A rental firm hires out two-part resin metering machines to electronics and lighting factories. It needs a hand-guided two-component dispensing arm to stand beside each machine. The operator steers the outlet by a grip, presses a button and fills housings on or beside the table. Users change every few weeks. They lean on the arm, swing it hard against its ends and wipe it with alcohol. The firm's fitters must clean, reseal and readjust it with ordinary keys.

The outlet must stay upright, and the arm must stay where it is left. Resin and hardener may meet only in the disposable mixer. Without air or power the flow must shut. This is a mid-priced product.

The machine supplies 24 V DC, air at 6 bar from one 5/2 valve, epoxy resin and amine hardener. Its relief valves open at 10 bar. Its plug-in coupler has two fluid, four air and one six-pin way. Stocked mixers are 13 mm across and 130 mm long, with a 16.7 mm bell under a 7/8-14 nut.

The maker is a machine builder that saws, mills, turns and welds, and buys in castings, mouldings, printed parts, sheet work, coatings and standard components.

| Item | Target or limit |
|---|---|
| Volume | 150 a year |
| Outlet, from base axis | 450 to 700 mm, through 270° |
| Outlet height | 90 mm below table top to 180 mm above; lower limit settable |
| Carried beyond the valve | 0.5 kg of filled hose ends and mixer |
| Hand force to guide | 15 N at most |
| Abuse | 100 N on the grip, down, sideways or against any stop |
| Valve pressure | 30 bar, also shut without air |
| Mass without hoses | 14 kg at most |
| Foot | within 110 x 110 mm, on four M10 threads in a 60 mm square, steel table |

# The design

**What the hand and the abuser ask**

Two load cases rule the arm. In use, a hand moves it with less than 15 N, so weight has to be balanced and friction kept small but not zero. In abuse, 100 N acts on the grip at full stretch. The rest is a matter of reach.

A single swinging link of 700 mm can't come in to 450 mm, so I need an elbow. For height I consider a vertical slide on the column. It would need 270 mm of travel plus a carriage, and it would lift the whole arm each time. A parallelogram outboard of the elbow lifts only the links and the head, and keeps the head upright by geometry. A single link with a hanging valve would tilt under the hand.

I set the base to elbow at 300 mm, elbow to link pin 60, links 380, pin to head swivel 24 and swivel to mixer 100. That gives 864 mm with level links, and 813 mm at 30° of lift. To reach 450 mm the elbow must fold 127° from straight; I stop it at 140° each way. The base turns 150° each way and the head 90°.

With the upper pin 286 mm above the table and the mixer's tip 262 mm under the head pin, the tip stands at 24 + 380 sin(lift). From -20° to +30° it runs from 106 mm below the table top to 214 mm above.

**Carrying the weight without a counterweight**

Head, valve, grip and filled hose ends are about 3.5 kg, so 3.5 x 9.81 x 0.38 = 13 N m. The links add about 4, and the lines bring it to an estimated 17.7 N m. A counterweight 100 mm behind the elbow would weigh 17.7 / (9.81 x 0.1) = 18 kg, more than the whole arm may.

A gas spring does it. Between a lug at the elbow and an anchor under the upper link it has a lever of 44.4 mm with the links level. Filled to 340 N with a progression of 1.3, it gives 400 N there: 400 x 0.0444 = 17.8 N m. At -20° it gives 16.5 against 16.6 needed, and at +30° 15.0 against 15.3. Fill varies by 5 %, so a screw shifts the lug 4 mm up or 8 mm down, which changes the level lever from 40 to 53 mm.

The remainder is held by friction: the spring's seal and eight disc-sprung thrust washers at the pivots, together an estimated 1.6 N m. The pivots are 10 mm stainless pins in PTFE-lined bushes. M6 screws seat on the pins' ends, so tightening them never pinches a link.

A threaded bush on the spring's nose sets the lowest height. Run out 13 mm, it keeps the tip 10 mm over the table.

**Base, neck and elbow**

The arm's own weight tilts the base with about 45 N m. The 100 N adds 100 x 0.764 = 76, together 121 N m. Two 6904 bearings 55 mm apart take 121 / 0.055 = 2.2 kN each, against a static rating of about 3.7. The C45 spindle, 20 mm thick and drilled for its screw, sees 121,000 / 760 = 159 MPa at the column's mouth.

The elbow housing and its plates are 70 mm wide, and the links must fold back past the inner arm. An arm that ran in at link height would be in their way, so it rises at 28° and comes over the top as a gooseneck. The elbow hangs from it on a 17 mm spindle. There the moment is 46 + 25 = 71 N m. If the 16 mm spigot round its M10 thread took all of that, it would see 71,000 / 339 = 210 MPa; C45 yields above 300. The neck's 35 x 25 x 2.5 tube sees about 87,000 / 2046 = 43 MPa.

The rising part is a 35 x 20 x 2 tube with a 15 x 15 brace above it. The tube alone is strong enough, but bends so far that the grip sags almost 5 mm under the full load. The brace brings this part's share under 1 mm.

**Stops that strangers will hit**

At the base, 76 N m on a 28 mm radius is 2.71 kN. The lower bearing sits 15 mm above the pin and takes 2.71 x 70 / 55 = 3.45 kN, under its static 3.7. On a 17 mm radius it would take 5.7, so the column has a 66 mm head to carry the pin further out; a 68 mm one would stand in the way of the bench washers. The hardened 6 mm pin sees 96 MPa in shear. It runs in a groove in a steel ring, not in the aluminium hub, and a key passes the torque to the steel arm root. At the elbow an 8 mm pin meets a horn on the housing with about 2.2 kN. The upper bearing takes 2.2 x 104 / 86 = 2.7 kN of that, so it is a 6003 like the lower one, rated 3.2; a slimmer 6903 has only 2.6. The head's 4 mm pin takes 10 N m on 13.5 mm, so 0.74 kN or 59 MPa. The lift ends on polyurethane buffers. The lower one rides on the gas spring's rod and cushions at every setting of the bush. Rubber domes on the spring's lug would rise with the trim and hold the arm up from about -52 mm.

Phenolic rings under wave springs brake the swings. The base has 180 x 0.3 x 0.017 = 0.9 N m. The elbow needs more, because the hoses spring back there, so it has 365 x 0.3 x 0.0165 = 1.8 N m. Both rings rub on the upper bearing's outer ring.

**Keeping two fluids apart**

Each fluid has its own 5 mm needle in one stainless body. Seats are acetal, guides PTFE, O-rings EPDM, and the needles are hardened 420 steel. The two outlets stay separate to the nose's end, inside the mixer's bell.

Air at 6 bar on a 16 mm piston shuts each needle with 121 N and opens it with 90, against a spring of 69 to 80 N. Without air, 30 bar pushes on the shut needle outside the 3 mm throat: 3 x 12.6 = 38 N. The spring's 69 N holds, with 31 N to spare. An open needle is lifted with 3 x 19.6 = 59 N, and a spring of 46 to 57 N would never close it. This one still has 10 N over at the seat, and the air has 10 N over the spring's 80; both must cover the seals' friction. The needle hangs in a T-slot, so the cylinder can't push it sideways. Without power the needles shut only if the machine's 5/2 valve springs back to that side, which the rental firm must still confirm.

**Making 150 a year**

That number doesn't pay for dies or moulds. Links, arm and pedestal are structural steel, sawn, milled or turned and then welded. The neck's eye and the links' sleeves are reamed after welding, because heat moves them. Blocks and side plates are milled from 6061-T6; dowels locate the plates at elbow and head, so the link pins line up. Round pieces are turned. The grip has a hollow, curved shape and is sintered in PA12, which needs no tool. Red and blue pieces are powder coated with their seats masked. Cylinders, gas spring, bearings, switches, fittings and mixer are bought.

**Lines across a folding elbow**

Seven lines cross the elbow. Tied close to it on both sides they would kink at full fold. I tie them to the upper link, then leave 750 to 805 mm free to the coupler at the hub. Loop ties keep the bundle together but hold it to nothing. The estimated tightest bend of the resin hose is 89 mm, against 75 usually allowed; the signal cable has 43 against 40, too close for an estimate, and the steel-braided hose's bend isn't worked out; both must be measured.

**Putting it together, and taking it apart**

The pedestal is bolted down, and the hub with its arm is lowered onto the spindle. The elbow is pressed together on the bench and slipped into the neck. Links and gas spring follow, then head, carrier and valve, and last the lines. The valve comes off with one M5 screw and its lines. Seats and guides slide out upward once the cylinders and glands are off. Hexagon keys loosen them, 2.5 mm for the cylinders and 6 for the glands, and a small hook draws the seats; the lug's trim takes keys of 4 and 5. The arm must first be raised to its top stop, or the spring throws it up when the weight goes. Nothing prevents that, so safe service is missed. A lock pin for the upper link, kept over the valve's screw, must do it; its holes at the top stop and its holder have to be worked out.

**Check**

- Reach: met, 813 mm at the worst height; inward 386 mm with the head straight. The base's 300° covers the sector with the elbow folding both ways; one way alone gives about 250°.
- Height: met, -106 to +214 mm at the normal trim, with a settable lower limit. With the lug fully down the lower end rises to about -93 mm, and with it fully up it falls to about -116. The 3 mm spare at -93 go with 0.4 mm on the spring's length, which must be toleranced or the rod buffer thinned.
- 0.5 kg beyond the valve: met, it is in the balance.
- Hand force: (1.8 + 1.7) / 0.404 = 8.7 N square to the links at the end of the fold. Up and down it takes (1.6 + 0.3) / 0.329 = 5.8 N. Pulled in line with a nearly straight arm the lever shrinks, and the force can pass 15 N; to be measured. The work asked for keeps away from the straight arm: out to 700 mm, with the head straight, the elbow is folded by at least 63°. The drags there need (0.9 + 1.8) / 0.3 = 9.0 N across the inner arm and up to 9.4 along it, together 13 N. But 0.4 N m of push from the hoses takes that past 15 N, and fully folded they reach an estimated 1.7; so the force must be measured here too, with the thinner air tubes.
- Staying put: missed at the end of the fold. There the hoses push with an estimated 1.7 N m against 1.8, so a sloping table can make the elbow creep. Air tubes of 4 mm, not 8, must weaken that push; their places in the ties and their fittings have to be worked out, and the push measured. The base holds on slopes up to 0.9 / 45 = 2 %, less the push of the machine's bundle, still to be measured.
- 100 N: to be tested. The sections worked above hold; links, plates and welds are still to be proof-loaded. Against the stops the nearest bearing takes about 3.45 kN at the base and 2.7 at the elbow, under static ratings of about 3.7 and 3.2. A hard swing's blow isn't in these sums; it has to be worked out, and the bare stops at base and elbow cushioned if it passes the ratings.
- 30 bar: closes and stays shut without air by calculation, with 69 N against 59 and 38; to be tested, as 10 N is a small margin for the seals' friction. The air has no more to spare: below about 80 / 15 = 5.3 bar it can't open the needle fully, and with 10 N of friction it needs (80 + 10) / 15 = 6 bar, all that the machine gives. So the opening must be tested too.
- Mass: I budgeted 10 kg and the pieces add up to about 11.8, under 14; to be weighed.
- Foot: met, 90 x 90 mm on the given threads.
- Alcohol: not shown; coatings and plastics have to be wipe-tested.
- Volume: met by the processes chosen. Price: not costed.

Two weak spots remain. Softer hoses could slip down beside the neck and bend to about 57 mm, so the loop must be tried with the real ones, and thinner tubes need a rest on the neck. The gaps between the links and at the elbow's stops are open and can pinch a finger, so safety is missed there. Covers along the links and a guard round the stops must keep it out. How the covers follow a gap that closes from 47 to 22 mm, and how the guard clears the hoses, has to be worked out. The lock pin, the thinner air tubes with their rest, the covers and the guard are not in the model that follows yet; all of them hold up its release.

design.py (build123d, millimetres) builds the pieces and their assembly, and ends with product, the parts list, where each made piece names the folder of its shop programs. Its other words: bodies: what moves as one, the first standing still; joins: how the copies of a body hold; joints: a tree, each at 0 in the pose drawn; stops: copies that meet at the end of a range; loops: pins that close a linkage; springs: their two ends; cables: drawn only; order: each copy with the way it comes from, and how far; show: about six seconds of the product at work; stands: false if it is held, hung or bolted down; mounted: what a wall, door or bench holds; part_of: the larger machine; yearly: how many are made in a year; spec: the ratings, loads, sizes and flows of such a product; drives: what moves each axis; tools: tool points with their payload. Part 1 of 4:

FILE: design.py
"""Hand-guided dispensing arm: pedestal, rising inner arm, elbow, gas-balanced parallelogram and a two-component valve."""
import math
from typing import NamedTuple

from build123d import *


# ---------------------------------------------------------------- axes and pose
ARM_REACH = 300  # base swing to elbow swing
ELBOW_HEIGHT = 286  # bench to the upper link pin at the elbow
ELBOW_OFFSET = 60  # upper link pin to the elbow swing
LINK_LENGTH = 380
PIN_BACK, PIN_DROP = 24, 69  # lower link pin from the upper one
SWIVEL_AHEAD = 24  # head swivel ahead of the upper link pin
MIXER_AHEAD, VALVE_DROP = 100, 104  # mixer from the swivel; valve's underside below the upper link pin
FLANGE_TURN, ARM_TURN, LIFT, SWIVEL_TURN = 10, -100.5, 6, 23
SWING_LIMIT, ELBOW_LIMIT, SWIVEL_LIMIT = 150, 140, 90  # each way
LIFT_LOW, LIFT_HIGH = -20, 30  # from level, with the stop bush run in for work beside the bench
NEEDLE_LIFT = 4

PRESS, HEAVY_PRESS, SLIP = 0.02, 0.05, 0.02  # interference of dowels and spindles, and of the swivel pin; play of a spigot
K5, N7 = 0.01, -0.02  # a bearing's journal and its seat, from the nominal size
PITCH = {2: 0.4, 3: 0.5, 4: 0.7, 5: 0.8, 6: 1, 8: 1.25, 10: 1.5}
CLEAR = {3: 3.4, 4: 4.5, 5: 5.5, 6: 6.6, 8: 9, 10: 11}
DRILL_POINT = 140
EDGE = 0.8  # chamfer round the plates

# ---------------------------------------------------------------- pedestal and hub, z from the bench
FLANGE_SIDE, FLANGE_T, BENCH_PITCH = 90, 14, 60
BENCH_SCREW_L, BENCH_WASHER_T = 25, 0.9  # into a tapped steel bench
BENCH_TOP = BENCH_SCREW_L - BENCH_WASHER_T - FLANGE_T
COLUMN_D, COLUMN_TOP, COLUMN_SPIGOT = 46, 85.5, 40
COLUMN_HEAD_D, COLUMN_HEAD_Z = 66, (58, 69)  # carries the stop pin and lets the bench washers pass; its cone's lower and upper end
COLUMN_ROOM_D, COLUMN_WEB = 32, (56, 62)
BASE_BEARING = (20, 37, 9)  # 6904
RING_D, RING_BOTTOM = 73, 86.5
HUB_BACK, HUB_FRONT, HUB_W, HUB_BOTTOM, HUB_TOP = -22, 36, 46, 98, 164
HUB_SEAT_Z = (HUB_BOTTOM + 2, HUB_TOP - BASE_BEARING[2])  # undersides of the two bearings
SWING_PIN_D, SWING_PIN_L, SWING_STOP_R, SWING_GROOVE_W, SWING_GROOVE_DEEP = 6, 20, 28, 6.4, 6  # far enough out that 100 N on the grip at full reach doesn't dent the lower bearing
SPINDLE_COLLAR_D, BEARING_FLOAT = 24, 0.3  # the upper bearing floats in its seat's depth
PLATE_T = 8
HUB_SCREWS = [(0, 147), (18, 137), (0, 114)]
ROOT_BACK, ROOT_FRONT, ROOT_W, ROOT_PAD_TOP = 21.5, 40, 20, 129
ROOT_DOWEL_X, ROOT_DOWEL_Z = 29.5, (120, 154)
KEY_ENDS, KEY_W, KEY_TOP = (24.5, 36), 13, HUB_BOTTOM + 4  # on the stop ring; it takes the stop's torque into the arm's root
DRAG_RING_D, DRAG_RING_BORE, DRAG_RING_H, DRAG_SPRING_H, DRAG_SPRING_T = 36.6, 25.3, 4.6, 2.4, 0.8
SPRING_BITE = 0.25  # a wave spring's crests, into each face
DRAG_FLAT, DRAG_FLAT_PLAY = 11.2, 0.1  # keys the drag ring to its hub
CAP_D = 32
BASE_CAP_Z, BASE_CAP_TOP = HUB_TOP + DRAG_RING_H + DRAG_SPRING_H, 179
BRACKET_T, BRACKET_SCREW_Y, BRACKET_SCREW_Z = 6, 14, 130
COUPLER_SCREW_Y, COUPLER_BOTTOM, COUPLER_TOP = (36, 58), 128, 150
COUPLER_SOCKET, COUPLER_SOCKET_TOP = (-44, 40), 196
COUPLER_BACK, COUPLER_SIDES = -126, (34, 96)
COUPLER_PORTS = [(x, y, COUPLER_TOP - 2) for y in (66, 86) for x in (-46, -79, -112)]  # 20 apart, square to their axes
COUPLER_PORT_RISE, COUPLER_PORT_L = 38, 18  # they lean up the inner arm

# ---------------------------------------------------------------- inner arm, x out from the base swing
ARM_RISE = 28
RISE = math.tan(math.radians(ARM_RISE))
MAIN_TUBE, MAIN_Z = (35, 20, 2, 3), 114  # wide, high, wall, corner; height of its middle at the root
BRACE, BRACE_Z = (15, 15, 1.5, 2), 165
NECK_TUBE, NECK_BACK, NECK_EYE_BACK = (35, 25, 2.5, 4), 198, 270  # the gooseneck: a post, an arm and the eye for the elbow spindle
NECK_W, NECK_FRONT = NECK_TUBE[0], NECK_BACK + NECK_TUBE[1]
NECK_UNDER = ELBOW_HEIGHT + 34
NECK_TOP = NECK_UNDER + NECK_TUBE[1]

# ---------------------------------------------------------------- elbow, from the upper link pin
GAP = 54  # between the side plates
OUTSIDE = GAP / 2 + PLATE_T
HOUSING_TOP, HOUSING_BOTTOM, HOUSING_FRONT, HOUSING_BACK = 18, -84, 39, 84
LEDGE_FRONT, LEDGE_BOTTOM = 22, -18
ELBOW_BEARING = (17, 35, 10)  # 6003, below and above
ELBOW_SEAT_Z = (HOUSING_BOTTOM, 2)
ELBOW_BORE, SPINDLE_WAIST = 32, 16.6  # between the bearings
ELBOW_RING_Z = ELBOW_SEAT_Z[1] + ELBOW_BEARING[2]
ELBOW_MOUTH_Z = ELBOW_RING_Z - 0.5  # the upper bearing stands proud, so that the drag ring meets nothing else
ELBOW_COLLAR_Z = ELBOW_RING_Z + DRAG_RING_H + DRAG_SPRING_H
ELBOW_SPIGOT, ELBOW_SPIGOT_H, ELBOW_DOWEL_D, ELBOW_DOWEL_R = 16, 24, 5, 12
ELBOW_DOWELS = [(-ELBOW_DOWEL_R * math.sqrt(0.5), s * ELBOW_DOWEL_R * math.sqrt(0.5)) for s in (-1, 1)]  # carry the stop's torque
ELBOW_PIN_D, ELBOW_PIN_L, ELBOW_STOP_Z = 8, 20, 25
HORN_R, HORN_TOP = 19, 33
POST_Y, POST_TOP, HEEL_Y, HEEL_BOTTOM = 23.5, 26, 15, -91
ELBOW_SCREWS, ELBOW_CAP, LUG_CAP = [(77, 3), (75, -68)], (45, 3), (25, -35)
ELBOW_PLATE_DOWELS, PLATE_DOWEL_D, PLATE_DOWEL_L, PLATE_DOWEL_OUT = [(75, -9), (75, -56)], 6, 14, 5
LUG_UP, LUG_DOWN = 4, 8  # trim: the spring's lever goes from 40 to 53, more of it on the side that an ageing spring needs
WIDE_CAP_D, BOSS_D, CAP_T = 25, 32, 4
LUG_TOP, LUG_BOTTOM, LUG_FRONT, LUG_NECK_W, LUG_NECK_TOP = -25, -45, 10, 22, -33
LUG_FAR = 16.5  # the far cheek takes the eye screw's whole thread
LUG_EYE, FORK_W, FORK_DEEP = (-13, -43), 8.6, 11
ADJUSTER_X = 30

# ---------------------------------------------------------------- links, x from the elbow pin (the head is at -x)
LINK_TUBE = (50, 30, 2, 3)
LINK_HALF = LINK_TUBE[1] / 2
LOWER_SINK = 4  # the lower tube's middle lies under its pins
LINK_NOSE, LINK_TAIL = 20, 12
SLEEVE_D, SLEEVE_L, BUSH_D, PIN_D, SHIM_T = 16, 50.6, 12, 10, 0.5
DISC, DISC_RECESS = (10.2, 20, 0.5, 1.15), 0.5  # the pivots' disc springs: bore, outside, thickness, free height
DISC_FITTED = GAP / 2 + DISC_RECESS - SLEEVE_L / 2 - 1 - SHIM_T
WELD_CHAMFER = 1.5  # takes the sleeve's bead, which is dressed flush
RAIL_Y, RAIL_W, RAIL_TOP, RAIL_ENDS = -18, 10, 9, (-228, -39)
RAIL_SCREW_X, ANCHOR_SCREW_X, CROSS_SCREW = (-77, -48), (-212, -147), (-220, 2)
ANCHOR_DOWEL_X, ANCHOR_DOWEL_D, ANCHOR_DOWEL_L = (-202, -166), 5, 8
ANCHOR_EYE, ANCHOR_R, ANCHOR_W, ANCHOR_T = (-194, -18), 8, 25, 3
UPPER_SLOT, SLOT_W, SLOT_WAIST = (-210, -168, -160, -84), 26, 20.8  # narrower beside the anchor's rear screw
LOWER_SLOT, LOWER_SLOT_W, LOWER_WINDOW, WINDOW_W = -200, 34, (-74, -11), 44
LONG_TIE_X, TIE_HOLE_D = -156, 5
TIE_X = (-280, -269, LONG_TIE_X, -146)  # the elbow's loop begins at the last
TIE_Y = (-17, -8.5)  # each of these ties passes through two holes in the top wall
LOOP_TIE_X = (-55, -44)  # the third pair goes round the lines alone, and leaves the link with them
SPRING_D, SPRING_ROD, SPRING_EYE_D, SPRING_EYE_T, SPRING_NECK, SPRING_BODY = 22, 8, 14, 8, 12, 135
COLLAR_D, COLLAR_L, COLLAR_THREAD, DRAG_SCREW_AT, DRAG_SCREW_TILT = 23, 16, 18, 11.5, 25
STOP_BUSH_THREAD, STOP_BUSH_L, STOP_BUSH_HEAD = 12, 23, (15, 3)  # run out 13, it stops the mixer 10 over the bench

# ---------------------------------------------------------------- head, from the upper link pin
BOSS = (-20, -60)
HEAD_PLATE_DOWELS = [(-11, -32), (-11, -75)]
BLOCK_TOP, BLOCK_BOTTOM, BLOCK_FRONT, BLOCK_BACK, BLOCK_NOSE_R, BLOCK_NOSE_BOTTOM = -24, -84, -44, -5, 37, -40
SWIVEL_PIN_D, SWIVEL_BUSH_D, SWIVEL_STOP_R, SWIVEL_SLOT_W, SWIVEL_SLOT_DEEP = 12, 14, 13.5, 4.6, 5
SWIVEL_STOP_D, SWIVEL_STOP_L = 4, 16
SWIVEL_FLAT, SWIVEL_FLAT_Z = 5, BLOCK_TOP - 0.4  # keys the swivel ring to its pin
SWIVEL_CAP_D, SWIVEL_RING_TOP, SWIVEL_SPRING_H, SWIVEL_CAP_TOP, SWIVEL_PIN_TOP = 30, -12.5, 1.5, 4, -5.5
GRIP_PLATE_TOP, GRIP_PLATE_T = BLOCK_BOTTOM - 1, 7
GRIP_TOP = GRIP_PLATE_TOP - GRIP_PLATE_T
CARRIER_W, CARRIER_INNER, CARRIER_LIP, CARRIER_TOP, CARRIER_SCREW_Y = 50, 43.5, 38.5, -23, 14
GRIP_SCREW_X = (-22, 22)
GRIP_ROWS = [  # below the grip plate: depth, front, back, half width
    [(6, -27, 42, 18), (9, -29, 37, 17.8), (12, -30, 33, 17.4), (15, -30, 30.6, 17), (18, -29, 29.5, 16.5), (21, -26, 29, 16), (23, -21, 29, 15.6), (25, -15.5, 29, 15.3), (27.5, -12.3, 29, 15.1), (30.5, -11.2, 29, 15), (34, -11, 29, 15)],
    [(84, -11, 29, 15), (87, -11.3, 29, 15), (89.5, -13, 29, 15), (91.5, -17, 29, 15), (93.5, -21, 28.8, 14.9), (96, -23, 28.3, 14.5), (98.5, -22.6, 27, 13.6), (100.2, -21, 25, 12), (101, -19, 23, 10.5)],
]
GRIP_ROOM = (-4, 16, 10.5, 92)  # front, back, half width, depth
GRIP_NOTCH, GRIP_CABLE_Y, GRIP_CABLE_DROP, GRIP_CABLE_D = (19, -6, 5), -8.3, 2.8, 4  # the notch in the grip's rim: front, inner side, depth
TIE_HORN_L, TIE_HORN_Y, TIE_HORN_DROP = 7, -7, 7.5  # on the room's back wall, as thick as the lead that is tied to it
BUTTON_X, BUTTON_DROP, BUTTON_FACE, BUTTON_DISH = -7, 12, 13.5, 17  # above the closed hand, sunk, for the tip of the outstretched forefinger
NUT_ROOM_D = 18  # open to the top, for a spanner on the button's nut

# ---------------------------------------------------------------- valve, from the middle of its underside
VALVE_W, VALVE_D, VALVE_H, VALVE_EDGE = 58, 32, 85, 0.6
WINDOW_BOTTOM, WINDOW_TOP, WINDOW_BACK, WINDOW_HAUNCH = 42.5, 80, 9, 6
NEEDLE_Y, NEEDLE_D = 14.5, 5
SEAT_Z, SEAT_H, SEAT_THROAT, SEAT_RIM, CHAMBER_D = 12, 3, 3, 4.8, 8
GUIDE_Z, GUIDE_H, GUIDE_D, GUIDE_GROOVE_Z, GUIDE_RING = 23, 7.5, 11, 25, (8.5, 1.5)
BORE_TOP, GLAND_THREAD, GLAND_FLOOR, GLAND_KEY, GLAND_SOCKET = 31, 14, 41.5, 6, 6
SEAT_RING, SEAT_PORT_Z, SEAT_PORT_D = (7.5, 1.5), 18, 3.5
INLET_Z, CROSS_Z, OUTLET_Y, OUTLET_D = 19.5, 8.5, 4.5, 3.5
G18, G18_PITCH = 9.73, 0.907  # G1/8, ISO 228
UNF, UNF_PITCH = 22.23, 1.814  # 7/8-14 UNF, the mixer nut of a 16.7 bell
MOUNT_Z, VALVE_DOWELS = 18.5, [(-22.5, 60.5), (22.5, 60.5)]
BACK_T, BACK_DROP, BACK_SCREW_Z, BACK_SET_X = 18, 2, 64, 21
CYLINDER_SIDE, CYLINDER_H, CYLINDER_HOLES, CYLINDER_PORTS, CYLINDER_SINK = 28.8, 37, 10, (7, 26), 6.5
COUPLING_BOTTOM, COUPLING_TOP, SPANNER = 53.5, 77, 14
T_SLOT, T_SLOT_Z, NEEDLE_NECK = (3.5, 6), (55.9, 58.5), 2.6  # the needle floats 0.45 each way in its coupling
SPRING_WIRE, SPRING_OUTER, SPRING_COILS, SPRING_FREE, SPRING_FITTED = 1.4, 14, 7, 45.5, 20  # closing spring: 69 N shut and 80 N open, against 38 and 59 N at 30 bar
NOSE_D, NOSE_T, NOSE_HOLE, NOSE_THREAD_END, NOSE_END = 43, 9, (9.5, 13.5), -27, -33
NOSE_ODD_DOWEL = (12, 10)  # so that the nose goes on one way only
NUT_TOP, NUT_FLATS, NUT_CONE, NUT_END, NUT_AF = -19, -26.5, -34.5, -42, 28.5
MIXER_D, MIXER_TAPER, MIXER_TIP, ELEMENTS, ELEMENT_L = 13, -141, -158, 12, 8.5
BOX_X, BOX_H = 46, 12  # sensor distributor on the carrier

UP, DOWN, FORE, AFT, NEAR, FAR = (0, 0, 1), (0, 0, -1), (-1, 0, 0), (1, 0, 0), (0, -1, 0), (0, 1, 0)
SIDES = (-1, 1)


# ================================================================ sketches and holes
def outline(corners, plane=Plane.XY):
    """A face through corners (u, v) or (u, v, radius)."""
    face = Face(Wire.make_polygon([(c[0], c[1], 0) for c in corners]))
    for u, v, radius in (c for c in corners if len(c) == 3):
        face = face.fillet_2d(radius, [face.vertices().sort_by_distance((u, v, 0))[0]])
    return face.moved(plane.location)


def oblong(u0, u1, v0, v1, radius=0):
    return [(u, v, radius) if radius else (u, v) for u, v in ((u0, v0), (u1, v0), (u1, v1), (u0, v1))]


def both_sides(half):
    """The corners of one half, and their mirror image across v = 0."""
    return half + [(c[0], -c[1], *c[2:]) for c in reversed(half)]


def polygon(flats, count):
    radius = flats / 2 / math.cos(math.pi / count)
    return [(radius * math.cos(2 * math.pi * k / count), radius * math.sin(2 * math.pi * k / count)) for k in range(count)]


def section(outer, inner=None):
    """Half section of a round piece: its outside and its bore as (diameter, z), both with z rising."""
    inner = inner or [(0, outer[0][1]), (0, outer[-1][1])]
    return outline([(d / 2, z) for d, z in outer + inner[::-1]], Plane.XZ)


def broken(d, z0, z1, edge):
    """A diameter from z0 to z1 with a chamfer at each end; a negative edge opens a bore."""
    return [(d - 2 * edge, z0), (d, z0 + abs(edge)), (d, z1 - abs(edge)), (d - 2 * edge, z1)]


def level(z):
    return Plane.XY.offset(z)


def side(y):
    """The x-z plane at y."""
    return Plane.XZ.offset(-y)


def across(x):
    """The y-z plane at x."""
    return Plane.YZ.offset(x)


def arc_slot(radius, width, half_angle, z):
    """A curved slot about the z axis, centred on -x."""
    ends = [Vector(-radius, 0, z).rotate(Axis.Z, way * half_angle) for way in (-1, 0, 1)]
    return Face(Wire([Edge.make_three_point_arc(*ends)]).offset_2d(width / 2))


class Hole(NamedTuple):
    kind: str  # drill, flat, ream, bore or tap
    at: tuple
    way: tuple
    d: float
    depth: float
    through: bool = False
    lead: float = 0.3  # chamfer at the mouth
    pitch: float = 0
    core: float = 0  # depth of a flat-bottomed hole under a tap or a reamer

    @property
    def pilot(self):
        """Diameter and depth of the drilling that comes first."""
        if self.kind == "tap":
            return round((self.d - self.pitch) * 20) / 20, self.core or self.depth + 2 * self.pitch
        return (round(self.d - 0.2, 1), self.core or self.depth + 1) if self.kind == "ream" else (self.d, self.depth)

    def section(self):
        points = [(0, 0), (self.d / 2 + self.lead, 0), *([(self.d / 2, self.lead)] if self.lead else []), (self.d / 2, self.depth)]
        if self.through or self.kind in ("flat", "bore"):
            points.append((0, self.depth))
        else:
            d, depth = self.pilot
            points += [(d / 2, self.depth), (d / 2, depth)] if d != self.d else []
            points.append((0, depth + (0 if self.core else d / 2 / math.tan(math.radians(DRILL_POINT / 2)))))
        plane = Plane(self.at, z_dir=self.way)
        return outline(points, Plane(plane.origin, plane.x_dir, -plane.y_dir))

    def thread(self):
        return {"male": False, "d": self.d, "pitch": self.pitch, "from": self.at, "to": tuple(Vector(self.at) + Vector(self.way) * self.depth)}


def clear(at, way, screw, depth):
    return Hole("drill", at, way, CLEAR[screw], depth, True)


def tapped(at, way, screw, depth, through=False):
    return Hole("tap", at, way, screw, depth, through, pitch=PITCH[screw])


def reamed(at, way, d, depth, through=False):
    return Hole("ream", at, way, d, depth, through)


def pressed(at, way, d, depth, through=False):
    """Reamed undersize, so that a dowel of d sits tight."""
    return reamed(at, way, d - PRESS, depth, through)


def counterbored(at, way, screw, depth, d, deep):
    return [Hole("flat", at, way, d, deep), clear(at, way, screw, depth)]


def countersunk(at, way, screw, depth):
    """For ISO 10642: 2.24 d across."""
    return Hole("drill", at, way, CLEAR[screw], depth, True, (2.24 * screw - CLEAR[screw]) / 2)


def drill(holes):
    for hole in holes:
        revolve(hole.section(), Axis(hole.at, hole.way), mode=Mode.SUBTRACT)


def branch(start, way):
    """A plane on which a limb or a cone is turned."""
    return Plane(start, z_dir=way)


def limb(plane, outer, mode=Mode.ADD):
    revolve(section(outer).moved(plane.location), Axis(plane.origin, plane.z_dir), mode=mode)


def turned(outer, inner=None, holes=()):
    with BuildPart() as part:
        revolve(section(outer, inner), Axis.Z)
        drill(holes)
    return part.part


def side_plate(corners, holes, slots=()):
    """A plate in the x-z plane, chamfered on both faces."""
    with BuildPart() as plate:
        extrude(outline(corners, side(0)), PLATE_T / 2, both=True)
        chamfer([edge for face in plate.faces().filter_by(Axis.Y) for edge in face.edges()], EDGE)
        for slot in slots:
            extrude(outline(slot, side(0)), PLATE_T, both=True, mode=Mode.SUBTRACT)
        drill(holes)
    return plate.part


def plate_holes(screws):
    """Screw holes through a side plate, with a lead-in from each face."""
    return [clear((x, s * PLATE_T / 2, z), (0, -s, 0), m, PLATE_T) for s in SIDES for x, z, m in screws]


LINK_PINS = [(0, 0), (PIN_BACK, -PIN_DROP)]


def pivot_holes(dowels):
    """In a right-hand plate, from its inner face: the link pins with their disc springs, and two blind dowels that locate it."""
    inner = -PLATE_T / 2
    return [*(hole for x, z in LINK_PINS for hole in (Hole("flat", (x, inner, z), FAR, DISC[1] + 0.5, DISC_RECESS, lead=0), reamed((x, inner + DISC_RECESS, z), FAR, PIN_D, PLATE_T - DISC_RECESS, True),
                                                      reamed((x, -inner, z), NEAR, PIN_D, PLATE_T, True))),
            *(Hole("ream", (x, inner, z), FAR, PLATE_DOWEL_D, PLATE_DOWEL_OUT + 0.3, core=PLATE_DOWEL_OUT + 1) for x, z in dowels)]


def dowel_seats(dowels):
    """Reamed right through the block, so that both plates line up."""
    return [pressed((x, s * GAP / 2, z), (0, -s, 0), PLATE_DOWEL_D, GAP, True) for s in SIDES for x, z in dowels]


def tube_faces(tube, plane, sink=0):
    wide, high, wall, corner = tube
    return [outline(oblong(-wide / 2 + w, wide / 2 - w, -high / 2 + w - sink, high / 2 - w - sink, corner - w), plane) for w in (0, wall)]


def tilted(angle, x, z):
    """Where a point of a link lies when the link is raised by angle."""
    point = Vector(x, 0, z).rotate(Axis.Y, angle)
    return point.X, point.Z


# ================================================================ pedestal
BENCH_HOLES = [clear((sx * BENCH_PITCH / 2, sy * BENCH_PITCH / 2, FLANGE_T), DOWN, 10, FLANGE_T) for sx in SIDES for sy in SIDES]
FLANGE_HOLES = [*BENCH_HOLES, Hole("flat", (0, 0, FLANGE_T), DOWN, COLUMN_SPIGOT + 0.2, FLANGE_T, True, 0.6)]
FLANGE_OUTLINE = oblong(-FLANGE_SIDE / 2, FLANGE_SIDE / 2, -FLANGE_SIDE / 2, FLANGE_SIDE / 2, 4)


def make_base_flange():
    with BuildPart() as flange:
        extrude(outline(FLANGE_OUTLINE), FLANGE_T, dir=UP)
        chamfer([edge for face in flange.faces().filter_by(Axis.Z) for edge in face.edges()], EDGE)
        drill(FLANGE_HOLES)
    return flange.part


COLUMN = (
    [(COLUMN_SPIGOT - 2, 2), (COLUMN_SPIGOT, 3), (COLUMN_SPIGOT, FLANGE_T), (58, FLANGE_T), (58, 15.5), (55, 17), (52, 17), (52, 23), (49, 24.5), (COLUMN_D, 24.5), (COLUMN_D, COLUMN_HEAD_Z[0]), (COLUMN_HEAD_D, COLUMN_HEAD_Z[1]), (COLUMN_HEAD_D, COLUMN_TOP - 1), (COLUMN_HEAD_D - 2, COLUMN_TOP)],
    [(COLUMN_ROOM_D + 1, 2), (COLUMN_ROOM_D, 2.5), (COLUMN_ROOM_D, COLUMN_WEB[0]), (CLEAR[10], COLUMN_WEB[0]), (CLEAR[10], COLUMN_WEB[1]), (BASE_BEARING[0], COLUMN_WEB[1]), (BASE_BEARING[0], COLUMN_TOP - 0.6), (BASE_BEARING[0] + 1.2, COLUMN_TOP)],
)
SWING_PIN = pressed(tuple(Vector(-SWING_STOP_R, 0, COLUMN_TOP).rotate(Axis.Z, ARM_TURN - FLANGE_TURN)), DOWN, SWING_PIN_D, SWING_PIN_L - SWING_GROOVE_DEEP)


def make_column():
    return turned(*COLUMN, [SWING_PIN])


SPINDLE_ENDS = (COLUMN_WEB[1] + 0.5, HUB_TOP - 0.5)
BASE_SPINDLE = [(BASE_BEARING[0] + PRESS - 1.2, SPINDLE_ENDS[0]), (BASE_BEARING[0] + PRESS, SPINDLE_ENDS[0] + 1), (BASE_BEARING[0] + PRESS, COLUMN_TOP), (SPINDLE_COLLAR_D, COLUMN_TOP), (SPINDLE_COLLAR_D, HUB_SEAT_Z[0]),
                (BASE_BEARING[0] + K5, HUB_SEAT_Z[0]), (BASE_BEARING[0] + K5, SPINDLE_ENDS[1] - 1), (BASE_BEARING[0] + K5 - 1.2, SPINDLE_ENDS[1])]
BASE_SPINDLE_HOLES = [tapped((0, 0, SPINDLE_ENDS[0]), UP, 10, 21), tapped((0, 0, SPINDLE_ENDS[1]), DOWN, 6, 17)]


def make_base_spindle():
    return turned(BASE_SPINDLE, holes=BASE_SPINDLE_HOLES)


BASE_SPACER = (broken(24, HUB_SEAT_Z[0] + BASE_BEARING[2], HUB_SEAT_Z[1], 0.3), broken(20.3, HUB_SEAT_Z[0] + BASE_BEARING[2], HUB_SEAT_Z[1], -0.3))


def make_base_spacer():
    return turned(*BASE_SPACER)


# Rubs on the upper bearing's outer ring, at the base and at the elbow; the relief keeps it off the seals.
DRAG_RING_CORE = 2 * (DRAG_FLAT + DRAG_FLAT_PLAY) - 0.6
DRAG_RING = ([(DRAG_RING_D, 0), (DRAG_RING_D, DRAG_RING_H - 0.6), (DRAG_RING_D - 1.2, DRAG_RING_H)], [(31.6, 0), (31.6, 1), (DRAG_RING_CORE, 1), (DRAG_RING_CORE, DRAG_RING_H)])


def keyed_bore(d, flat, corner, z):
    with BuildSketch() as bore:
        Circle(d / 2)
        with Locations((flat + DRAG_FLAT_PLAY, 0)):
            Rectangle(d, d, align=(Align.MIN, Align.CENTER), mode=Mode.SUBTRACT)
        fillet(bore.vertices(), corner)
    return bore.face().moved(level(z).location)


def drag_ring_bore(z):
    return keyed_bore(DRAG_RING_BORE, DRAG_FLAT, 3.2, z)


def make_drag_ring():
    with BuildPart() as ring:
        revolve(section(*DRAG_RING), Axis.Z)
        extrude(drag_ring_bore(0), DRAG_RING_H, dir=UP, mode=Mode.SUBTRACT)
    return ring.part


def mill_flat(x, z0, z1):
    extrude(outline(oblong(-10, 10, z0, z1), across(x)), 5, dir=AFT, mode=Mode.SUBTRACT)


DRAG_HUB_D = DRAG_RING_BORE - 0.5
BASE_CAP = ([(DRAG_HUB_D - 0.8, HUB_TOP), (DRAG_HUB_D, HUB_TOP + 0.4), (DRAG_HUB_D, BASE_CAP_Z), (CAP_D, BASE_CAP_Z), (CAP_D, BASE_CAP_Z + 1.5), (20, BASE_CAP_Z + 3.5), (18, BASE_CAP_TOP - 1.5), (13, BASE_CAP_TOP)], [(CLEAR[6], HUB_TOP), (CLEAR[6], BASE_CAP_TOP)])


def make_base_cap():
    with BuildPart() as cap:
        revolve(section(*BASE_CAP), Axis.Z)
        mill_flat(DRAG_FLAT, HUB_TOP, BASE_CAP_Z)
    return cap.part


# ================================================================ hub and inner arm
RING_SPIGOT = (BASE_BEARING[1] - 0.1, 33)
RING_SCREW = counterbored((ROOT_DOWEL_X, 0, RING_BOTTOM), UP, 6, KEY_TOP - RING_BOTTOM, 11, 6.2)
RING_KEY = both_sides([(KEY_ENDS[1], KEY_W / 2, 3.3), (KEY_ENDS[0], KEY_W / 2, 1.5)])
RING_HOLES = [*RING_SCREW, Hole("flat", (0, 0, HUB_SEAT_Z[0]), DOWN, RING_SPIGOT[1], 1, lead=0), Hole("flat", (0, 0, HUB_SEAT_Z[0] - 1), DOWN, SPINDLE_COLLAR_D + 1, HUB_SEAT_Z[0] - 1 - RING_BOTTOM, True, 0)]


def swing_groove(z):
    return arc_slot(SWING_STOP_R, SWING_GROOVE_W, SWING_LIMIT - math.degrees((SWING_GROOVE_W - SWING_PIN_D) / 2 / SWING_STOP_R), z)


def make_stop_ring():
    with BuildPart() as ring:
        revolve(section([*broken(RING_D, RING_BOTTOM, HUB_BOTTOM, 0.5), (RING_SPIGOT[0], HUB_BOTTOM), (RING_SPIGOT[0], HUB_SEAT_Z[0])]), Axis.Z)
        extrude(outline(RING_KEY, level(HUB_BOTTOM)), KEY_TOP - HUB_BOTTOM, dir=UP)
        extrude(swing_groove(RING_BOTTOM), SWING_GROOVE_DEEP, dir=UP, mode=Mode.SUBTRACT)
        drill(RING_HOLES)
    return ring.part


HUB_SEATS = [((0, 0, HUB_TOP), DOWN, BASE_BEARING[2] + BEARING_FLOAT), ((0, 0, HUB_BOTTOM), UP, HUB_SEAT_Z[0] + BASE_BEARING[2] - HUB_BOTTOM)]
HUB_HOLES = [
    *(hole for at, way, deep in HUB_SEATS for hole in (Hole("bore", at, way, BASE_BEARING[1] + N7, deep, lead=0.5), Hole("flat", at, way, 32, deep + 1, lead=0))),
    Hole("flat", (0, 0, HUB_TOP), DOWN, 26, HUB_TOP - HUB_BOTTOM - 11, lead=0),
    *(tapped((x, s * HUB_W / 2, z), (0, -s, 0), 6, 12, x == 0) for x, z in HUB_SCREWS for s in SIDES),
    *(reamed((ROOT_DOWEL_X, -HUB_W / 2, z), FAR, 6, HUB_W, True) for z in ROOT_DOWEL_Z),
    *(tapped((HUB_BACK, s * BRACKET_SCREW_Y, BRACKET_SCREW_Z), AFT, 6, 12) for s in SIDES),
]
HUB_OUTLINE = oblong(HUB_BACK, HUB_FRONT, -HUB_W / 2, HUB_W / 2, 2)
HUB_SLOT = oblong(-ROOT_W / 2 - 0.05, ROOT_W / 2 + 0.05, HUB_BOTTOM - 12, HUB_TOP + 12)


def make_hub_block():
    with BuildPart() as block:
        extrude(outline(HUB_OUTLINE, level(HUB_BOTTOM)), HUB_TOP - HUB_BOTTOM, dir=UP)
        extrude(outline(HUB_SLOT, across(ROOT_BACK)), HUB_FRONT - ROOT_BACK, dir=AFT, mode=Mode.SUBTRACT)
        drill(HUB_HOLES)
    return block.part


HUB_PLATE = oblong(HUB_BACK + 2, HUB_FRONT, HUB_BOTTOM + 0.5, HUB_TOP - 2, 10)  # clears the stop ring
HUB_PLATE_HOLES = [*plate_holes([(x, z, 6) for x, z in HUB_SCREWS]), Hole("drill", (ROOT_DOWEL_X, -PLATE_T / 2, ROOT_DOWEL_Z[1]), FAR, 4, PLATE_T, True, 0)]  # the small hole lets a punch reach the upper dowel


def make_hub_plate():
    return side_plate(HUB_PLATE, HUB_PLATE_HOLES)


BRACKET = [(-HUB_W / 2, 118, 4), (30, 118, 7), (30, 84, 5), (46, 84, 5), (46, 90), (92, 90, 8), (92, 152, 8), (-HUB_W / 2, 152, 4)]
BRACKET_SLOT = oblong(68.5, 75.5, 97, 140, 3.4)
BRACKET_SCREWS = [clear((HUB_BACK - BRACKET_T, s * BRACKET_SCREW_Y, BRACKET_SCREW_Z), AFT, 6, BRACKET_T)._replace(lead=0) for s in SIDES]
COUPLER_SCREWS = [clear((HUB_BACK, y, (COUPLER_BOTTOM + COUPLER_TOP) / 2), FORE, 5, BRACKET_T)._replace(lead=0) for y in COUPLER_SCREW_Y]


def make_hose_bracket():
    with BuildPart() as bracket:
        extrude(outline(BRACKET, across(HUB_BACK)), BRACKET_T, dir=FORE)
        extrude(outline(BRACKET_SLOT, across(HUB_BACK)), BRACKET_T, dir=FORE, mode=Mode.SUBTRACT)
        drill(BRACKET_SCREWS + COUPLER_SCREWS)
    return bracket.part


def tube_edge(middle, tube, x, way):
    """Height of a rising tube's top (way 1) or underside (way -1) at x."""
    return middle + (x - ROOT_FRONT) * RISE + way * tube[1] / 2 / math.cos(math.radians(ARM_RISE))


ROOT_PAD = oblong(HUB_FRONT + 0.1, ROOT_FRONT, HUB_BOTTOM, ROOT_PAD_TOP)
ROOT = [(ROOT_BACK + 0.1, HUB_BOTTOM), (ROOT_FRONT, HUB_BOTTOM), (ROOT_FRONT, tube_edge(BRACE_Z, BRACE, ROOT_FRONT, 1) + 1), (ROOT_BACK + 0.1, tube_edge(BRACE_Z, BRACE, ROOT_BACK, 1) + 1)]
ROOT_HOLES = [*(pressed((ROOT_DOWEL_X, -ROOT_W / 2, z), FAR, 6, ROOT_W, True) for z in ROOT_DOWEL_Z), tapped((ROOT_DOWEL_X, 0, KEY_TOP), UP, 6, 9)]
ROOT_KEYWAY = oblong(ROOT_BACK - 8, KEY_ENDS[1] + 0.3, -KEY_W / 2 - 0.03, KEY_W / 2 + 0.03, 3.2)


def make_arm_root():
    with BuildPart() as root:
        extrude(outline(ROOT, side(0)), ROOT_W / 2, both=True)
        extrude(outline(ROOT_PAD, side(0)), MAIN_TUBE[0] / 2, both=True)
        extrude(outline(ROOT_KEYWAY, level(HUB_BOTTOM)), KEY_TOP - HUB_BOTTOM, dir=UP, mode=Mode.SUBTRACT)
        drill(ROOT_HOLES)
    return root.part


# Saw cuts, as length on the axis and the bevel of each end. The main tube, the post and the arm are mitred to each other.
POST_X = (NECK_BACK + NECK_FRONT) / 2
KNEE_Z, NECK_Z = tube_edge(MAIN_Z, MAIN_TUBE, POST_X, 0), (NECK_UNDER + NECK_TOP) / 2
KNEE_BEVEL = math.degrees(math.atan((tube_edge(MAIN_Z, MAIN_TUBE, NECK_BACK, 1) - KNEE_Z) / (POST_X - NECK_BACK)))
MAIN_CUTS = ((POST_X - ROOT_FRONT) / math.cos(math.radians(ARM_RISE)), ARM_RISE, ARM_RISE + KNEE_BEVEL - 90)
BRACE_CUTS = ((NECK_BACK - ROOT_FRONT) / math.cos(math.radians(ARM_RISE)), ARM_RISE, ARM_RISE)
POST_CUTS, NECK_CUTS = (NECK_Z - KNEE_Z, KNEE_BEVEL, 45), (NECK_EYE_BACK - POST_X, -45, 0)
POST_VENT = Hole("drill", (tube_edge(BRACE_Z, BRACE, NECK_BACK, 0) - KNEE_Z, 0, -NECK_TUBE[1] / 2), UP, 3, NECK_TUBE[1], True, 0)  # vents the brace and the mitred tubes


def sawn_tube(tube, cuts, holes=()):
    """Along x, from the origin."""
    (length, start, end), high = cuts, tube[1]
    ends = [(x + z * math.tan(math.radians(bevel)), z) for x, bevel, z in ((0, start, -high), (length, end, -high), (length, end, high), (0, start, high))]
    with BuildPart() as part:
        for face, mode in zip(tube_faces(tube, across(-high)), (Mode.ADD, Mode.SUBTRACT)):
            extrude(face, length + 2 * high, dir=AFT, mode=mode)
        extrude(outline(ends, side(0)), tube[0], both=True, mode=Mode.INTERSECT)
        drill(holes)
    return part.part


def make_main_tube():
    return sawn_tube(MAIN_TUBE, MAIN_CUTS)


def make_brace():
    return sawn_tube(BRACE, BRACE_CUTS)


def make_neck_post():
    return sawn_tube(NECK_TUBE, POST_CUTS, [POST_VENT])


def make_neck_arm():
    """Reaches over the elbow, so that the links fold back beside the inner arm."""
    return sawn_tube(NECK_TUBE, NECK_CUTS)


NECK_EYE = both_sides([(ARM_REACH + NECK_W / 2, NECK_W / 2, NECK_W / 2 - 0.5), (NECK_EYE_BACK, NECK_W / 2)])
NECK_HOLES = [reamed((ARM_REACH, 0, NECK_UNDER), UP, ELBOW_SPIGOT, NECK_TOP - NECK_UNDER, True)._replace(lead=0.5), *(reamed((ARM_REACH + x, y, NECK_UNDER), UP, ELBOW_DOWEL_D, 8) for x, y in ELBOW_DOWELS)]


def make_neck_eye(holes=NECK_HOLES):
    with BuildPart() as eye:
        extrude(outline(NECK_EYE, level(NECK_UNDER)), NECK_TOP - NECK_UNDER, dir=UP)
        drill(holes)
    return eye.part


# ================================================================ elbow
COLLAR_TOP = NECK_UNDER - ELBOW_HEIGHT
ELBOW_ENDS = (HOUSING_BOTTOM + 0.5, COLLAR_TOP + ELBOW_SPIGOT_H)
JOURNAL = ELBOW_BEARING[0] + K5
WAIST = [(SPINDLE_WAIST, ELBOW_SEAT_Z[0] + ELBOW_BEARING[2] + 1), (SPINDLE_WAIST, ELBOW_SEAT_Z[1] - 1)]
ELBOW_SPINDLE = [(JOURNAL - 1.2, ELBOW_ENDS[0]), (JOURNAL, ELBOW_ENDS[0] + 1), (JOURNAL, WAIST[0][1] - 1), *WAIST, (JOURNAL, WAIST[1][1] + 1), (JOURNAL, ELBOW_RING_Z),
                 (21, ELBOW_RING_Z), (21, ELBOW_RING_Z + 0.5), (DRAG_HUB_D, ELBOW_RING_Z + 1.6), (DRAG_HUB_D, ELBOW_COLLAR_Z), *broken(CAP_D, ELBOW_COLLAR_Z, COLLAR_TOP, 0.4),
                 (ELBOW_SPIGOT - SLIP, COLLAR_TOP), (ELBOW_SPIGOT - SLIP, ELBOW_ENDS[1] - 1), (ELBOW_SPIGOT - SLIP - 1.2, ELBOW_ENDS[1])]
ELBOW_SPINDLE_TAPS = [tapped((0, 0, ELBOW_ENDS[0]), UP, 8, 16), tapped((0, 0, ELBOW_ENDS[1]), DOWN, 10, 19)]
ELBOW_SPINDLE_PINS = [*(pressed((x, y, COLLAR_TOP), DOWN, ELBOW_DOWEL_D, 7)._replace(lead=0) for x, y in ELBOW_DOWELS), pressed((CAP_D / 2, 0, ELBOW_STOP_Z), FORE, ELBOW_PIN_D, ELBOW_PIN_L / 2)]


def make_elbow_spindle():
    with BuildPart() as spindle:
        revolve(section(ELBOW_SPINDLE), Axis.Z)
        mill_flat(DRAG_FLAT, ELBOW_RING_Z, ELBOW_COLLAR_Z)
        drill(ELBOW_SPINDLE_TAPS + ELBOW_SPINDLE_PINS)
    return spindle.part


SPACER_ENDS = (ELBOW_SEAT_Z[0] + ELBOW_BEARING[2], ELBOW_SEAT_Z[1])
SPACER_TUBE, SPACER_RIM = broken(21, *SPACER_ENDS, 0.3), (SPACER_ENDS[1] - 5, SPACER_ENDS[1] - 2)
ELBOW_SPACER = ([*SPACER_TUBE[:2], (21, SPACER_RIM[0]), *broken(ELBOW_BORE - 1, *SPACER_RIM, 0.5), (21, SPACER_RIM[1]), *SPACER_TUBE[2:]], broken(17.3, *SPACER_ENDS, -0.3))


def make_elbow_spacer():
    """Its rim centres it in the housing until the spindle is in."""
    return turned(*ELBOW_SPACER)


ELBOW_CAP_T = 7
ELBOW_END_CAP = ([(26.8, -ELBOW_CAP_T), (28, 0.6 - ELBOW_CAP_T), (28, -1), (22, -1), (22, 0)], [(2.24 * 8, -ELBOW_CAP_T), (CLEAR[8], (2.24 * 8 - CLEAR[8]) / 2 - ELBOW_CAP_T), (CLEAR[8], 0)])


def make_elbow_cap():
    return turned(*ELBOW_END_CAP)


HOUSING = [(LEDGE_FRONT, HOUSING_TOP), (LEDGE_FRONT, LEDGE_BOTTOM, 3), (HOUSING_FRONT, LEDGE_BOTTOM, 4.5), (HOUSING_FRONT, HOUSING_BOTTOM), (HOUSING_BACK, HOUSING_BOTTOM), (HOUSING_BACK, HOUSING_TOP)]
HORN_ANGLE = math.radians(180 - ELBOW_LIMIT)  # its flanks lie flat on the stop pin
HORN = both_sides([(x, (x - ELBOW_OFFSET) * math.tan(HORN_ANGLE) - ELBOW_PIN_D / 2 / math.cos(HORN_ANGLE), *corner) for x, *corner in ((HOUSING_BACK, 1), (ELBOW_OFFSET + HORN_R,))])
POSTS = [oblong(HOUSING_BACK - 7, HOUSING_BACK, s * POST_Y - 3.5, s * POST_Y + 3.5, 3.4) for s in SIDES]
HEEL = oblong(HOUSING_BACK - 5, HOUSING_BACK, -HEEL_Y, HEEL_Y, 2.4)  # behind the end cap
ADJUSTER = counterbored((ADJUSTER_X, 0, HOUSING_TOP), DOWN, 5, HOUSING_TOP - LEDGE_BOTTOM, 9.5, 6)
HOUSING_HOLES = [  # a bearing goes in from each end; the upper one floats in its seat's depth
    Hole("flat", (ELBOW_OFFSET, 0, HOUSING_TOP), DOWN, DRAG_RING_D + 0.6, HOUSING_TOP - ELBOW_MOUTH_Z, lead=0), *ADJUSTER, *dowel_seats(ELBOW_PLATE_DOWELS),
    Hole("bore", (ELBOW_OFFSET, 0, ELBOW_MOUTH_Z), DOWN, ELBOW_BEARING[1] + N7, ELBOW_MOUTH_Z - ELBOW_SEAT_Z[1] + BEARING_FLOAT, lead=0.5),
    Hole("bore", (ELBOW_OFFSET, 0, HOUSING_BOTTOM), UP, ELBOW_BEARING[1] + N7, ELBOW_BEARING[2], lead=0.5),
    Hole("flat", (ELBOW_OFFSET, 0, HOUSING_BOTTOM), UP, ELBOW_BORE, ELBOW_SEAT_Z[1] - HOUSING_BOTTOM, lead=0),
    *(tapped((x, s * GAP / 2, z), (0, -s, 0), 6, 12) for x, z in ELBOW_SCREWS for s in SIDES),
    *(tapped((ELBOW_CAP[0], s * GAP / 2, ELBOW_CAP[1]), (0, -s, 0), 8, 10) for s in SIDES),
]


def make_elbow_housing():
    with BuildPart() as housing:
        extrude(outline(HOUSING, side(0)), GAP / 2, both=True)
        extrude(outline(HORN, level(HOUSING_TOP)), HORN_TOP - HOUSING_TOP, dir=UP)  # the swing's stop
        for post in POSTS:
            extrude(outline(post, level(HOUSING_TOP)), POST_TOP - HOUSING_TOP, dir=UP)
        extrude(outline(HEEL, level(HOUSING_BOTTOM)), HOUSING_BOTTOM - HEEL_BOTTOM, dir=DOWN)
        drill(HOUSING_HOLES)
    return housing.part


ELBOW_PLATE = [(-20, 14, 10), (17, -85, 11), (86, -80, 10), (86, 18, 10), (43, 22, 12)]
LUG_SLOT = oblong(LUG_CAP[0] - 4.5, LUG_CAP[0] + 4.5, LUG_CAP[1] - 4.2 - LUG_DOWN, LUG_CAP[1] + 4.2 + LUG_UP, 4.4)  # under the wide cap, for setting the balance
ELBOW_PLATE_HOLES = [*plate_holes([*((x, z, 6) for x, z in ELBOW_SCREWS), (*ELBOW_CAP, 8)]), *pivot_holes(ELBOW_PLATE_DOWELS)]


def make_right_elbow_plate():
    return side_plate(ELBOW_PLATE, ELBOW_PLATE_HOLES, [LUG_SLOT])


def make_left_elbow_plate():
    return mirror(make_right_elbow_plate(), Plane.XZ)

def cap_section(d):
    return [(d, 0), (d, CAP_T - EDGE), (d - 2 * EDGE, CAP_T)], [(8.4, 0), (8.4, CAP_T)]


def make_wide_cap():
    return turned(*cap_section(WIDE_CAP_D))


def make_head_boss():
    return turned(*cap_section(BOSS_D))


LUG_R = LUG_NECK_TOP - LUG_EYE[1]
LUG_HEEL = [(HOUSING_FRONT, LUG_BOTTOM), (HOUSING_FRONT, LUG_TOP, 2)]
LUG_BODY = [(LUG_FRONT, LUG_TOP), (LUG_FRONT, LUG_BOTTOM + 6), (LUG_FRONT + 10.5, LUG_BOTTOM), *LUG_HEEL]  # bevelled to clear the lower link at the lowest trim
LUG = [(LUG_FRONT, LUG_TOP), (LUG_FRONT, LUG_NECK_TOP), (LUG_EYE[0] - LUG_R, LUG_NECK_TOP, LUG_R - 1), (LUG_EYE[0] - LUG_R, LUG_EYE[1] - LUG_R, LUG_R - 1), (LUG_EYE[0] + 5, LUG_EYE[1] - LUG_R, 10), (LUG_FRONT, LUG_BOTTOM, 9), *LUG_HEEL]
LUG_FORK = [(LUG_EYE[0] - 2 * LUG_R, -FORK_W / 2), (LUG_EYE[0] + FORK_DEEP, -FORK_W / 2, 3.5), (LUG_EYE[0] + FORK_DEEP, FORK_W / 2, 3.5), (LUG_EYE[0] - 2 * LUG_R, FORK_W / 2)]
EYE_SHOULDER = 16  # shoulder screw 8 x 16, ISO 7379
LUG_HOLES = [Hole("bore", (LUG_EYE[0], -LUG_NECK_W / 2, LUG_EYE[1]), FAR, 8, EYE_SHOULDER),
             tapped((LUG_EYE[0], LUG_FAR, LUG_EYE[1]), NEAR, 6, LUG_FAR + LUG_NECK_W / 2 - EYE_SHOULDER + 1, True), *(tapped((LUG_CAP[0], s * GAP / 2, LUG_CAP[1]), (0, -s, 0), 8, 12) for s in SIDES),
             tapped((ADJUSTER_X, 0, LUG_TOP), DOWN, 5, LUG_TOP - LUG_BOTTOM, True)]


def make_spring_lug():
    with BuildPart() as lug:
        extrude(outline(LUG, side(-LUG_NECK_W / 2)), LUG_NECK_W / 2 + LUG_FAR, dir=FAR)
        extrude(outline(LUG_BODY, side(0)), GAP / 2, both=True)
        extrude(outline(LUG_FORK, level(LUG_TOP)), 40, dir=DOWN, mode=Mode.SUBTRACT)
        drill(LUG_HOLES)
    return lug.part


# ================================================================ links
SLEEVE_HOLES = [Hole("drill", (x, s * LINK_TUBE[0] / 2, 0), (0, -s, 0), SLEEVE_D + 0.1, LINK_TUBE[0], True, WELD_CHAMFER) for x in (0, -LINK_LENGTH) for s in SIDES]
UPPER_ENDS = (-LINK_LENGTH - LINK_NOSE, LINK_TAIL)
UPPER_CUTS = [both_sides([(x, wide / 2, 6) for x, wide in zip(UPPER_SLOT, (SLOT_W, SLOT_W, SLOT_WAIST, SLOT_WAIST))]), oblong(UPPER_ENDS[0] - 14, -LINK_LENGTH + 2, -18, 18, 6)]  # for the gas spring, and for the swivel cap
UNDER_HOLES = [Hole("drill", (x, RAIL_Y, -LINK_HALF), UP, CLEAR[6], LINK_TUBE[2], True, 0) for x in ANCHOR_SCREW_X + RAIL_SCREW_X]
LONG_TIE_HOLE = Hole("drill", (LONG_TIE_X, RAIL_Y, -LINK_HALF), UP, TIE_HOLE_D, LINK_TUBE[2], True, 0)
ANCHOR_SEATS = [reamed((x, RAIL_Y, -LINK_HALF), UP, ANCHOR_DOWEL_D, LINK_TUBE[2], True)._replace(lead=0) for x in ANCHOR_DOWEL_X]
TIE_HOLES = [Hole("drill", (x, y, LINK_HALF), DOWN, TIE_HOLE_D, LINK_TUBE[2], True, 0) for x in TIE_X for y in TIE_Y]
CROSS_HOLE = Hole("drill", (CROSS_SCREW[0], -LINK_TUBE[0] / 2, CROSS_SCREW[1]), FAR, CLEAR[6], LINK_TUBE[2], True, 0)


def make_upper_link():
    with BuildPart() as link:
        for face, mode in zip(tube_faces(LINK_TUBE, across(UPPER_ENDS[0])), (Mode.ADD, Mode.SUBTRACT)):
            extrude(face, UPPER_ENDS[1] - UPPER_ENDS[0], dir=AFT, mode=mode)
        for cut in UPPER_CUTS:
            extrude(outline(cut, level(-LINK_HALF)), LINK_TUBE[2] + 1, dir=UP, mode=Mode.SUBTRACT)
        drill([*SLEEVE_HOLES, *UNDER_HOLES, LONG_TIE_HOLE, *ANCHOR_SEATS, *TIE_HOLES, CROSS_HOLE])
    return link.part


LOWER_TOP, LOWER_BOTTOM = LINK_HALF - LOWER_SINK, -LINK_HALF - LOWER_SINK
LOWER_ENDS = (-LINK_LENGTH - LINK_TAIL, LINK_TAIL)
LOWER_TAIL = [(2, LOWER_BOTTOM), (LINK_TAIL, -7, 8), (LINK_TAIL, 5, 6), (6, LOWER_TOP)]  # clears the housing and the grip plate
LOWER_PROFILE = LOWER_TAIL + [(-LINK_LENGTH - c[0], *c[1:]) for c in reversed(LOWER_TAIL)]
LOWER_CUT = both_sides([(LOWER_WINDOW[1], WINDOW_W / 2, 6), (LOWER_WINDOW[0], WINDOW_W / 2, 6), (LOWER_WINDOW[0] - 14, LOWER_SLOT_W / 2, 6), (LOWER_SLOT, LOWER_SLOT_W / 2, 6)])  # the gas spring and its drag screw dip into it
TALL_BUFFER_HOLE = Hole("drill", (-LINK_LENGTH + 19, 0, LOWER_TOP), DOWN, 6, LINK_TUBE[2], True, 0)  # for a rivet nut M4


def make_lower_link():
    with BuildPart() as link:
        for face, mode in zip(tube_faces(LINK_TUBE, across(LOWER_ENDS[0]), LOWER_SINK), (Mode.ADD, Mode.SUBTRACT)):
            extrude(face, LOWER_ENDS[1] - LOWER_ENDS[0], dir=AFT, mode=mode)
        extrude(outline(LOWER_PROFILE, side(0)), LINK_TUBE[0], both=True, mode=Mode.INTERSECT)
        extrude(outline(LOWER_CUT, level(LOWER_TOP)), LINK_TUBE[2] + 1, dir=DOWN, mode=Mode.SUBTRACT)
        drill([*SLEEVE_HOLES, TALL_BUFFER_HOLE])
    return link.part


SLEEVE = (broken(SLEEVE_D, -SLEEVE_L / 2, SLEEVE_L / 2, 0.3), broken(BUSH_D, -SLEEVE_L / 2, SLEEVE_L / 2, -0.6))


def make_link_sleeve():
    return turned(*SLEEVE)


LINK_PIN = broken(PIN_D - 0.02, -OUTSIDE, OUTSIDE, 0.5)  # f7 in the bushes; the screws seat on its ends, so they never pinch the link
LINK_PIN_HOLES = [tapped((0, 0, s * OUTSIDE), (0, 0, -s), 6, 12) for s in SIDES]


def make_link_pin():
    return turned(LINK_PIN, holes=LINK_PIN_HOLES)


RAIL_BOTTOM = -LINK_HALF + LINK_TUBE[2]
RAIL = [(RAIL_Y - RAIL_W / 2 + 1, RAIL_BOTTOM), (RAIL_Y + RAIL_W / 2, RAIL_BOTTOM), (RAIL_Y + RAIL_W / 2, RAIL_TOP), (RAIL_Y - RAIL_W / 2, RAIL_TOP), (RAIL_Y - RAIL_W / 2, RAIL_BOTTOM + 1)]
RAIL_HOLES = [*(tapped((h.at[0], RAIL_Y, RAIL_BOTTOM), UP, 6, RAIL_TOP - RAIL_BOTTOM, True) for h in UNDER_HOLES), tapped((CROSS_SCREW[0], RAIL_Y - RAIL_W / 2, CROSS_SCREW[1]), FAR, 6, RAIL_W, True),
              *(Hole("drill", (x, RAIL_Y, RAIL_BOTTOM), UP, ANCHOR_DOWEL_D + 0.5, RAIL_TOP - RAIL_BOTTOM, True) for x in (*ANCHOR_DOWEL_X, LONG_TIE_X))]


def make_anchor_rail():
    """Lies in the upper link's corner, takes the anchor's screws and stiffens the slotted wall"""
    with BuildPart() as rail:
        extrude(outline(RAIL, across(RAIL_ENDS[0])), RAIL_ENDS[1] - RAIL_ENDS[0], dir=AFT)
        drill(RAIL_HOLES)
    return rail.part


ANCHOR_UNDER = -LINK_HALF - ANCHOR_T
ANCHOR_ENDS = (ANCHOR_SCREW_X[0] - 8, ANCHOR_SCREW_X[1] + 7)
ANCHOR_FOOT = oblong(*ANCHOR_ENDS, ANCHOR_UNDER, -LINK_HALF)
ANCHOR_CHEEK = [(ANCHOR_ENDS[0], ANCHOR_UNDER), (ANCHOR_EYE[0] - 10, ANCHOR_UNDER, 6.5), (ANCHOR_EYE[0] - 5, ANCHOR_EYE[1] - ANCHOR_R, 6), (ANCHOR_EYE[0] + ANCHOR_R, ANCHOR_EYE[1] - ANCHOR_R, ANCHOR_R - 1),
                (ANCHOR_EYE[0] + ANCHOR_R, ANCHOR_EYE[1] + ANCHOR_R, ANCHOR_R - 1), (ANCHOR_EYE[0] - 4, ANCHOR_EYE[1] + ANCHOR_R, 6), (ANCHOR_EYE[0] - 9, -LINK_HALF, 6.5), (ANCHOR_ENDS[0], -LINK_HALF)]
ANCHOR_FORK = [(ANCHOR_EYE[0] + 2 * ANCHOR_R, FORK_W / 2), (ANCHOR_EYE[0] - FORK_DEEP, FORK_W / 2, 3.5), (ANCHOR_EYE[0] - FORK_DEEP, -FORK_W / 2, 3.5), (ANCHOR_EYE[0] + 2 * ANCHOR_R, -FORK_W / 2)]
ANCHOR_SCREWS = [clear((x, RAIL_Y, ANCHOR_UNDER), UP, 6, ANCHOR_T) for x in ANCHOR_SCREW_X]
ANCHOR_DOWELS = [pressed((x, RAIL_Y, ANCHOR_UNDER), UP, ANCHOR_DOWEL_D, ANCHOR_T, True) for x in ANCHOR_DOWEL_X]  # they take the spring's thrust into the tube's wall
FOOT_HOLES = [*ANCHOR_SCREWS, *ANCHOR_DOWELS, Hole("drill", (LONG_TIE_X, RAIL_Y, ANCHOR_UNDER), UP, TIE_HOLE_D, ANCHOR_T, True)]
ANCHOR_PIN = pressed((ANCHOR_EYE[0], ANCHOR_W / 2, ANCHOR_EYE[1]), NEAR, 8, ANCHOR_W - 5)


def make_spring_anchor():
    with BuildPart() as anchor:
        extrude(outline(ANCHOR_FOOT, side(-ANCHOR_W / 2)), LINK_TUBE[0] / 2 - 1 - ANCHOR_W / 2, dir=NEAR)
        extrude(outline(ANCHOR_CHEEK, side(0)), ANCHOR_W / 2, both=True)
        extrude(outline(ANCHOR_FORK, level(ANCHOR_EYE[1])), 2 * ANCHOR_R, both=True, mode=Mode.SUBTRACT)
        drill([*FOOT_HOLES, ANCHOR_PIN])
    return anchor.part


COLLAR_FLAT = COLLAR_D / 2 - 0.8
COLLAR_BORE, COLLAR_ROOM = STOP_BUSH_THREAD - 1, 8
COLLAR = (broken(COLLAR_D, 0, COLLAR_L, 0.6), [(COLLAR_THREAD - 1, 0), (COLLAR_THREAD - 1, COLLAR_ROOM), (COLLAR_BORE, COLLAR_ROOM), (COLLAR_BORE, COLLAR_L - 0.8), (COLLAR_BORE + 1.6, COLLAR_L)])
COLLAR_TAP = Hole("tap", (0, 0, 0), UP, COLLAR_THREAD, 6.5, True, 0, 1)
STOP_BUSH_TAP = Hole("tap", (0, 0, COLLAR_L), DOWN, STOP_BUSH_THREAD, COLLAR_L - COLLAR_ROOM, True, 0, 1)
DRAG_SCREW = Hole("tap", (COLLAR_FLAT, 0, DRAG_SCREW_AT), FORE, 5, COLLAR_FLAT - 4, True, 0, PITCH[5])
